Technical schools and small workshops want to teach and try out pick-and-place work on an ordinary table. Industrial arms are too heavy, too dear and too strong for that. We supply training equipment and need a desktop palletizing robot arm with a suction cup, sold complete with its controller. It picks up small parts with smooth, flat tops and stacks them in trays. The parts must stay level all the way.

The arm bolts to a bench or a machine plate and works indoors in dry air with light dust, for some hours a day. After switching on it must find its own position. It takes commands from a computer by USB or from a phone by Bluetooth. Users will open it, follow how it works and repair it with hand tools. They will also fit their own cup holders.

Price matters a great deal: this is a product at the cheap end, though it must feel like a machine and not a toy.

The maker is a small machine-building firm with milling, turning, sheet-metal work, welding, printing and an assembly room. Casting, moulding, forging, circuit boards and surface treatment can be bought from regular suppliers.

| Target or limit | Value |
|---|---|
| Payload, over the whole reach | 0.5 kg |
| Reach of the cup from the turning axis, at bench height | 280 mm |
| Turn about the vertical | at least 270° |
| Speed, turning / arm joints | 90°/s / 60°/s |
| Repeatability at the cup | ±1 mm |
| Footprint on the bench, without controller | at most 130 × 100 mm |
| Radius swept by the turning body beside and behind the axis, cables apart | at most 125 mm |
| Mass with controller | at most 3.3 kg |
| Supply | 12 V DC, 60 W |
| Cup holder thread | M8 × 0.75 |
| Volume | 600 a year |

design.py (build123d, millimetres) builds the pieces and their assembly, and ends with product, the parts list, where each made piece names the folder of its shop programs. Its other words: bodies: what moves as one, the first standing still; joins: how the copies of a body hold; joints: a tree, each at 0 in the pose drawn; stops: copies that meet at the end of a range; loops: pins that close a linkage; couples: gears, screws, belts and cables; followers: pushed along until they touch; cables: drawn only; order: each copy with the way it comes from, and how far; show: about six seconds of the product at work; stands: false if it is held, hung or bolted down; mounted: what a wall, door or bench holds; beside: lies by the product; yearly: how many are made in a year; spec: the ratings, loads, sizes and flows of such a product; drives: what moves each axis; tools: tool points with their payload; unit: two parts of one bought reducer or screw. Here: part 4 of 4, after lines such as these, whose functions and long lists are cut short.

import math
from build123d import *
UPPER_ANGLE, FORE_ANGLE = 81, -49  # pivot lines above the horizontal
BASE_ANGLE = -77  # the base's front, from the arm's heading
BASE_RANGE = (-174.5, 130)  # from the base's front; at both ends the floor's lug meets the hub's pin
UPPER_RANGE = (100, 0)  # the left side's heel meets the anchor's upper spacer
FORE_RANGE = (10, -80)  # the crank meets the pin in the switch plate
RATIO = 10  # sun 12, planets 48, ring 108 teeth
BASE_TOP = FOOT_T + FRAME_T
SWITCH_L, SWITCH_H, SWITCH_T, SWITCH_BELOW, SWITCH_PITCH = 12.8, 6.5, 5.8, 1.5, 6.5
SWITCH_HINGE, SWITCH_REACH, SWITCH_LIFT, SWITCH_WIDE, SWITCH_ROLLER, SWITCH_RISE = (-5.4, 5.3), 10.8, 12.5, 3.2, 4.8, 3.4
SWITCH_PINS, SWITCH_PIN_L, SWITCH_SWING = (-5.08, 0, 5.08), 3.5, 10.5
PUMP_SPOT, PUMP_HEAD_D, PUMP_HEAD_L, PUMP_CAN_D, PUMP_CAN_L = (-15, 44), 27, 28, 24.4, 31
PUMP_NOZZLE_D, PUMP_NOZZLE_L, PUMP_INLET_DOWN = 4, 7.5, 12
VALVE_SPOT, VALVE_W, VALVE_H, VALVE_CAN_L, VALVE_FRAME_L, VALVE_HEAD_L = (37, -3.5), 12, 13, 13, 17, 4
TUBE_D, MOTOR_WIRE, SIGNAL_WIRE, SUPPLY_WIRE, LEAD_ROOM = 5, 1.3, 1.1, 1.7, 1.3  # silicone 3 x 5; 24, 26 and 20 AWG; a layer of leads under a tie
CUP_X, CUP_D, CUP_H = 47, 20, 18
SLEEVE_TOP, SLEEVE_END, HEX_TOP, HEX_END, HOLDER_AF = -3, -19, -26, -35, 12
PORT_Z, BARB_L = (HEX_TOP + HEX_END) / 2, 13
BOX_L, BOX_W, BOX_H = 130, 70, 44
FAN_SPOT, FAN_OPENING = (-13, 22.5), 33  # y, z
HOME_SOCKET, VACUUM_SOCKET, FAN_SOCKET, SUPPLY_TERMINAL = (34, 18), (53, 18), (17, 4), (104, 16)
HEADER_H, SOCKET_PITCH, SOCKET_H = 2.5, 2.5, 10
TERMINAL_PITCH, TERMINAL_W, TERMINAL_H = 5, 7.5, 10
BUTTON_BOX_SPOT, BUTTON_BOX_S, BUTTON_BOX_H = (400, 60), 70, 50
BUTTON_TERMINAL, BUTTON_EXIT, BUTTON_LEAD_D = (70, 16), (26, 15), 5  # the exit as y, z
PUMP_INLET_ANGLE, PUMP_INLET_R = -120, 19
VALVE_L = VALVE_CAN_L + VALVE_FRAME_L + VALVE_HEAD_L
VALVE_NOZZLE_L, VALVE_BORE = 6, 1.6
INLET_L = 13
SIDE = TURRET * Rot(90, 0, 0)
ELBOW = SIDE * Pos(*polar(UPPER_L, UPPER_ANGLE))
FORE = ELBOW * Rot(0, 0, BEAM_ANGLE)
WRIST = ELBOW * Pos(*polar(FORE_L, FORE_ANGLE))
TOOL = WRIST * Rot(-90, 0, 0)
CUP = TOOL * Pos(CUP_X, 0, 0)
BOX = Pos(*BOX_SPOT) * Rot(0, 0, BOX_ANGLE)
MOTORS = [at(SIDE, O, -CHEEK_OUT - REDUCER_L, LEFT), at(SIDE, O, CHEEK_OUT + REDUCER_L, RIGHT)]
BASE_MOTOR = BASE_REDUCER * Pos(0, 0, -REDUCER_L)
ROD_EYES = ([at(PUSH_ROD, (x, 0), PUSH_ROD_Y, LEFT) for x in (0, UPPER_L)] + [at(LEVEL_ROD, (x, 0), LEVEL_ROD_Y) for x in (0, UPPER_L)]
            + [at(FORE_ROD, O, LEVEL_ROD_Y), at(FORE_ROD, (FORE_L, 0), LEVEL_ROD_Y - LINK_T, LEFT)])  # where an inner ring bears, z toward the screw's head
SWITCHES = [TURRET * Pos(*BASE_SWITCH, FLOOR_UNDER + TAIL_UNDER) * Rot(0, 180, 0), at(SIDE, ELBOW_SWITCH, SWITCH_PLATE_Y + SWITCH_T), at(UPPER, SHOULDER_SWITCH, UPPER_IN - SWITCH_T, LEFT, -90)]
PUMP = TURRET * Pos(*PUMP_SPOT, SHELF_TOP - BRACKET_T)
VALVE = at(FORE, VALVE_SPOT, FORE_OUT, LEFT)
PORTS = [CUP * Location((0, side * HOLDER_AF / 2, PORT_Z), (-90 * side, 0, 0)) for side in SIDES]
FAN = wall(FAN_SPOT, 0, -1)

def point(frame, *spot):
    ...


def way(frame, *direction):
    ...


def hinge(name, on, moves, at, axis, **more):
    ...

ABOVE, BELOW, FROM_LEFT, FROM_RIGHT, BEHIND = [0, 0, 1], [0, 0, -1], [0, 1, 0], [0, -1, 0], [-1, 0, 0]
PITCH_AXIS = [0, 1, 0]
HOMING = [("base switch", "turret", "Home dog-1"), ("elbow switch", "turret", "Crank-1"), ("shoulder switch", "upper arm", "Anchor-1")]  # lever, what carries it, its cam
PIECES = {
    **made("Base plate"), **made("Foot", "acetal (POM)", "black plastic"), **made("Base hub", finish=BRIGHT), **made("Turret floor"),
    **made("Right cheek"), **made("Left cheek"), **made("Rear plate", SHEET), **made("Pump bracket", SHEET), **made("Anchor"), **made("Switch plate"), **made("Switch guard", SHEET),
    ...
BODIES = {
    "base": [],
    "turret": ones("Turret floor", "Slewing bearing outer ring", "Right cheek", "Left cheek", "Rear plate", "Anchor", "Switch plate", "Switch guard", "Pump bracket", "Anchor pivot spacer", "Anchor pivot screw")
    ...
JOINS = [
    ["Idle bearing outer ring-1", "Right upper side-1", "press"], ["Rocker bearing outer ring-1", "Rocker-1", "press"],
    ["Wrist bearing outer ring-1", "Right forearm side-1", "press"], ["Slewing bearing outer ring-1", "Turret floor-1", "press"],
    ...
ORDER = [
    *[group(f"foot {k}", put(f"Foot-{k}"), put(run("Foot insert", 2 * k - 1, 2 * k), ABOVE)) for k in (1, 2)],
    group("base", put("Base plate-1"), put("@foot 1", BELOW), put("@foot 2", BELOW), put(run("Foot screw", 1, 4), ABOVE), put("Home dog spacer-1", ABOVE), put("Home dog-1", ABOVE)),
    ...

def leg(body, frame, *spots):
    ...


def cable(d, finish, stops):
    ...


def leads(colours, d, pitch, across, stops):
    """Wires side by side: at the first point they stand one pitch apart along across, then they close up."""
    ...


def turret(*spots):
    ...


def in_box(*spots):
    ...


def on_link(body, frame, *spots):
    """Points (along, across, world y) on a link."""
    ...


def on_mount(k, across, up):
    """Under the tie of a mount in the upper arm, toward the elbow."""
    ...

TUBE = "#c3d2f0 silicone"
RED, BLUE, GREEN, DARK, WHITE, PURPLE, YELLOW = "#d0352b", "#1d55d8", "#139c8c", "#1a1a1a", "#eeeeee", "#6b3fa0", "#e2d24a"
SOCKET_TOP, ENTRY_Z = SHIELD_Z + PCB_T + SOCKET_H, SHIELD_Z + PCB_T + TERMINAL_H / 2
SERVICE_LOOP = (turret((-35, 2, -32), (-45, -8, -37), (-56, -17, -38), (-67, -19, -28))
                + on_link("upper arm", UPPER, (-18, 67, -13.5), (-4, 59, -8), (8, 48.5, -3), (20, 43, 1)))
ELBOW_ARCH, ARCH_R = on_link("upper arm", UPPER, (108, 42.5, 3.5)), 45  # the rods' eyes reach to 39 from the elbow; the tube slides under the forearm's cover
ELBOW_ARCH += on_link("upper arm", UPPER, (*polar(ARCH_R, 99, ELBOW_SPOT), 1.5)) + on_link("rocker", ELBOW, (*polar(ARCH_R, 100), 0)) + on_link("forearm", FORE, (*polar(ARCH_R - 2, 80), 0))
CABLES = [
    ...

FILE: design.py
    cable(SUPPLY_WIRE, f"{DARK} plastic", in_box((BOX_L - INLET_L, 18.5, 30), (112, 19, 30), (96, 20, 27), (90, 20, 19), (95, 19.5, ENTRY_Z + 0.5),
                                                 (SUPPLY_TERMINAL[0] - TERMINAL_W / 2, SUPPLY_TERMINAL[1] + TERMINAL_PITCH / 2, ENTRY_Z))),
    *leads((RED, DARK), SIGNAL_WIRE, SOCKET_PITCH, way(BOX, 0, 1, 0), in_box((*FAN_SOCKET, SOCKET_TOP), (*FAN_SOCKET, SOCKET_TOP + 2), (12, 2, 24), (5, 0, FAN_SPOT[1]), (0, 0, FAN_SPOT[1]))),
    # stop button: two leads, in one sheath from the controller's wall on; the sheathed lead is 1 m long, and is drawn only as long as the way between the boxes
    *leads((RED, RED), SUPPLY_WIRE, TERMINAL_PITCH, way(BOX, 0, 1, 0), in_box((BUTTON_TERMINAL[0] + TERMINAL_W / 2, BUTTON_TERMINAL[1], ENTRY_Z), (79, 17, ENTRY_Z), (87, 24, 13.5), (98, 27, 14.5),
                                                                              (110, 26.5, 15), (114, *BUTTON_EXIT))),
    cable(BUTTON_LEAD_D, "black plastic", in_box((113, *BUTTON_EXIT), (BOX_L + 2, *BUTTON_EXIT), (BOX_L + 10, *BUTTON_EXIT), (BOX_L + 18, BUTTON_EXIT[0], 11.5))
          + leg("base", Location(), (275, 76, 5), (320, 74, 3.5), (345, 64, 8), (358, BUTTON_BOX_SPOT[1], 12), (BUTTON_BOX_SPOT[0] - BUTTON_BOX_S / 2, BUTTON_BOX_SPOT[1], 12))),
    # vacuum: from the pump up both arms to the holder's left port, and from its right port to the vent valve
    cable(TUBE_D, TUBE, leg("turret", PUMP * Rot(0, 0, PUMP_INLET_ANGLE), (PUMP_HEAD_D / 2 + 1, 0, -PUMP_INLET_DOWN), (PUMP_INLET_R + 1, 0, -PUMP_INLET_DOWN)) + turret((-26.5, 17, -39), (-29, 9, -33.5))
          + SERVICE_LOOP + on_mount(0, 0, LEAD_ROOM + TUBE_D / 2) + on_mount(1, 0, LEAD_ROOM + TUBE_D / 2) + ELBOW_ARCH
          + on_link("forearm", FORE, (24, 38.6, 0), (34, 37.9, 0), (60, 38.2, 0), (105, 38.2, 0), (122, 37.8, 0.5), (146, 32, 2), (162, 21, 9))
          + leg("tool", TOOL, (27, 24, -4), (30, 32, -21), (41, 31, -29.5), (CUP_X, HOLDER_AF / 2 + BARB_L, PORT_Z), (CUP_X, HOLDER_AF / 2 + 6, PORT_Z))),
    cable(TUBE_D, TUBE, leg("tool", TOOL, (CUP_X, -HOLDER_AF / 2 - 6, PORT_Z), (CUP_X, -HOLDER_AF / 2 - BARB_L, PORT_Z), (41, -27, -30), (29, -27, -29), (17, -17, -27), (12.5, -8.5, -17))
          + on_link("forearm", FORE, (168, -22, -6.5), (163, -8, -6.5), (157, 4, -6.5), (146, 10, -5), (130, 12, -0.5), (116, 11.3, 6), (104, 8.6, 11), (92, 2.5, 17.5), (83, -2.8, 18.5))
          + leg("forearm", VALVE, (VALVE_L + VALVE_NOZZLE_L, 0, VALVE_H / 2), (VALVE_L + 1, 0, VALVE_H / 2))),
]

SHOULDER, ELBOW_AT, WRIST_AT = point(SIDE), point(ELBOW), point(WRIST)
# 0.42 N m x 1.4 A / 1.5 A x 10 x 90 %, and half of that in steady use. The parallelograms keep the tool's own moment off both drives:
# 0.5 kg asks 1.3 N m of the shoulder and 1.0 of the elbow at most, and 0.25 more to reach full speed in 0.15 s.
ARM_RATING = {"rated": 1.75, "peak": 3.5, "speed": 60}

product = {
    "name": "Desktop palletizing robot arm, three stepper axes, with suction cup and controller",
    "yearly": 600,
    "pieces": PIECES,
    "bodies": BODIES,
    "joins": JOINS,
    "joints": [
        hinge("base", "base", "turret", [0, 0, BASE_TOP], ABOVE, range=[BASE_ANGLE + limit for limit in BASE_RANGE]),
        # Shoulder and elbow limit each other: the controller homes both together, keeps the opening between the arms within 20 to 125 degrees, and the cup within 280 mm
        # of the base's axis. At 133 the push rod meets the crank's hub, 36 degrees short of its dead centre. Each range is given with the other drive at rest
        hinge("shoulder", "turret", "upper arm", SHOULDER, PITCH_AXIS, range=[UPPER_ANGLE - limit for limit in UPPER_RANGE], after={"elbow": 0}),
        hinge("elbow", "turret", "crank", SHOULDER, PITCH_AXIS, range=[FORE_ANGLE - limit for limit in FORE_RANGE], after={"shoulder": 0}),
        hinge("elbow pivot", "upper arm", "forearm", ELBOW_AT, PITCH_AXIS),
        hinge("wrist", "forearm", "tool", WRIST_AT, PITCH_AXIS),
        hinge("crank pin", "crank", "push rod", point(ROD_EYES[0]), PITCH_AXIS),
        hinge("anchor pin", "turret", "level rod", point(ROD_EYES[2]), PITCH_AXIS),
        hinge("rocker pivot", "forearm", "rocker", ELBOW_AT, PITCH_AXIS),
        hinge("rocker pin", "rocker", "forearm rod", point(ROD_EYES[4]), PITCH_AXIS),
        hinge("base rotor", "turret", "base rotor", point(BASE_MOTOR), ABOVE),
        hinge("elbow rotor", "turret", "elbow rotor", point(MOTORS[0]), PITCH_AXIS),
        hinge("shoulder rotor", "turret", "shoulder rotor", point(MOTORS[1]), PITCH_AXIS),
        hinge("fan", "base", "fan", point(FAN), way(FAN, 0, 0, 1)),
        *[hinge(lever, on, lever, point(place, *SWITCH_HINGE, SWITCH_T / 2), way(place, 0, 0, -1), range=[0, SWITCH_SWING]) for (lever, on, _), place in zip(HOMING, SWITCHES)],
    ],
    "stops": [
        *[{"joint": "base", "at": BASE_ANGLE + limit, "between": ["Turret floor-1", "Stop pin-1"]} for limit in BASE_RANGE],
        {"joint": "shoulder", "at": UPPER_ANGLE - UPPER_RANGE[0], "between": ["Left upper side-1", "Anchor spacer-1"]},
        {"joint": "elbow", "at": FORE_ANGLE - FORE_RANGE[0], "between": ["Crank-1", "Stop pin-2"]},
    ],
    "loops": [
        {"between": ["push rod", "forearm"], "at": point(ROD_EYES[1]), "axis": PITCH_AXIS},
        {"between": ["level rod", "rocker"], "at": point(ROD_EYES[3]), "axis": PITCH_AXIS},
        {"between": ["forearm rod", "tool"], "at": point(ROD_EYES[5]), "axis": PITCH_AXIS},
    ],
    "couples": [
        {"follows": "base rotor", "drive": "base", "ratio": -RATIO, "between": ["Base motor rotor-1", "Base reducer carrier-1"], "unit": True},
        {"follows": "elbow rotor", "drive": "elbow", "ratio": RATIO, "between": ["Motor rotor-1", "Reducer carrier-1"], "unit": True},
        {"follows": "shoulder rotor", "drive": "shoulder", "ratio": RATIO, "between": ["Motor rotor-2", "Reducer carrier-2"], "unit": True},
    ],
    "drives": [
        {"joint": "base", "by": ["Base motor stator-1", "Base motor rotor-1"], "rated": 0.9, "peak": 1.8, "speed": 90},
        {"joint": "shoulder", "by": ["Motor stator-2", "Motor rotor-2"], **ARM_RATING},
        {"joint": "elbow", "by": ["Motor stator-1", "Motor rotor-1"], **ARM_RATING},
    ],
    "tools": [{"on": "Suction cup-1", "at": point(CUP, 0, 0, HEX_END - CUP_H), "payload_kg": 0.5}],
    "followers": [{"joint": lever, "between": [f"Home switch lever-{k}", cam], "toward": -1} for k, (lever, _, cam) in enumerate(HOMING, 1)],
    "cables": CABLES,
    "order": ORDER,
    "show": [
        {"move": {"base": -45, "shoulder": 10, "elbow": -15}, "seconds": 1},
        {"move": {"shoulder": 45, "elbow": 3}, "seconds": 0.9},
        {"move": {"shoulder": 10, "elbow": -45}, "seconds": 1},
        {"move": {"base": -115, "shoulder": 20}, "seconds": 1.1},
        {"move": {"shoulder": 52, "elbow": -4}, "seconds": 0.9},
        {"move": {"shoulder": 15, "elbow": -25}, "seconds": 0.9},
        {"move": {"base": 0, "shoulder": 0, "elbow": 0}, "seconds": 1.5},
    ],
    "stands": False,
    "mounted": ["Foot-1", "Foot-2"],  # the user's four M4 bench screws clamp base plate and feet
    "beside": ["Controller tray-1", "Stop button box-1"],
    "spec": {
        "grams": 3060,
        "size": [None, 213, 280], "volts": 12, "watts": 60,  # the supply's rating; it draws about 35 W
        # suction, half a bar below the air's pressure, from the cup to the holder's port
        "flows": [{"of": "air", "bar": 0.5, "in": point(CUP, 0, 0, HEX_END - 4), "out": point(PORTS[1], 0, 0, BARB_L - 4), "bore": 1.5}],
    },
}
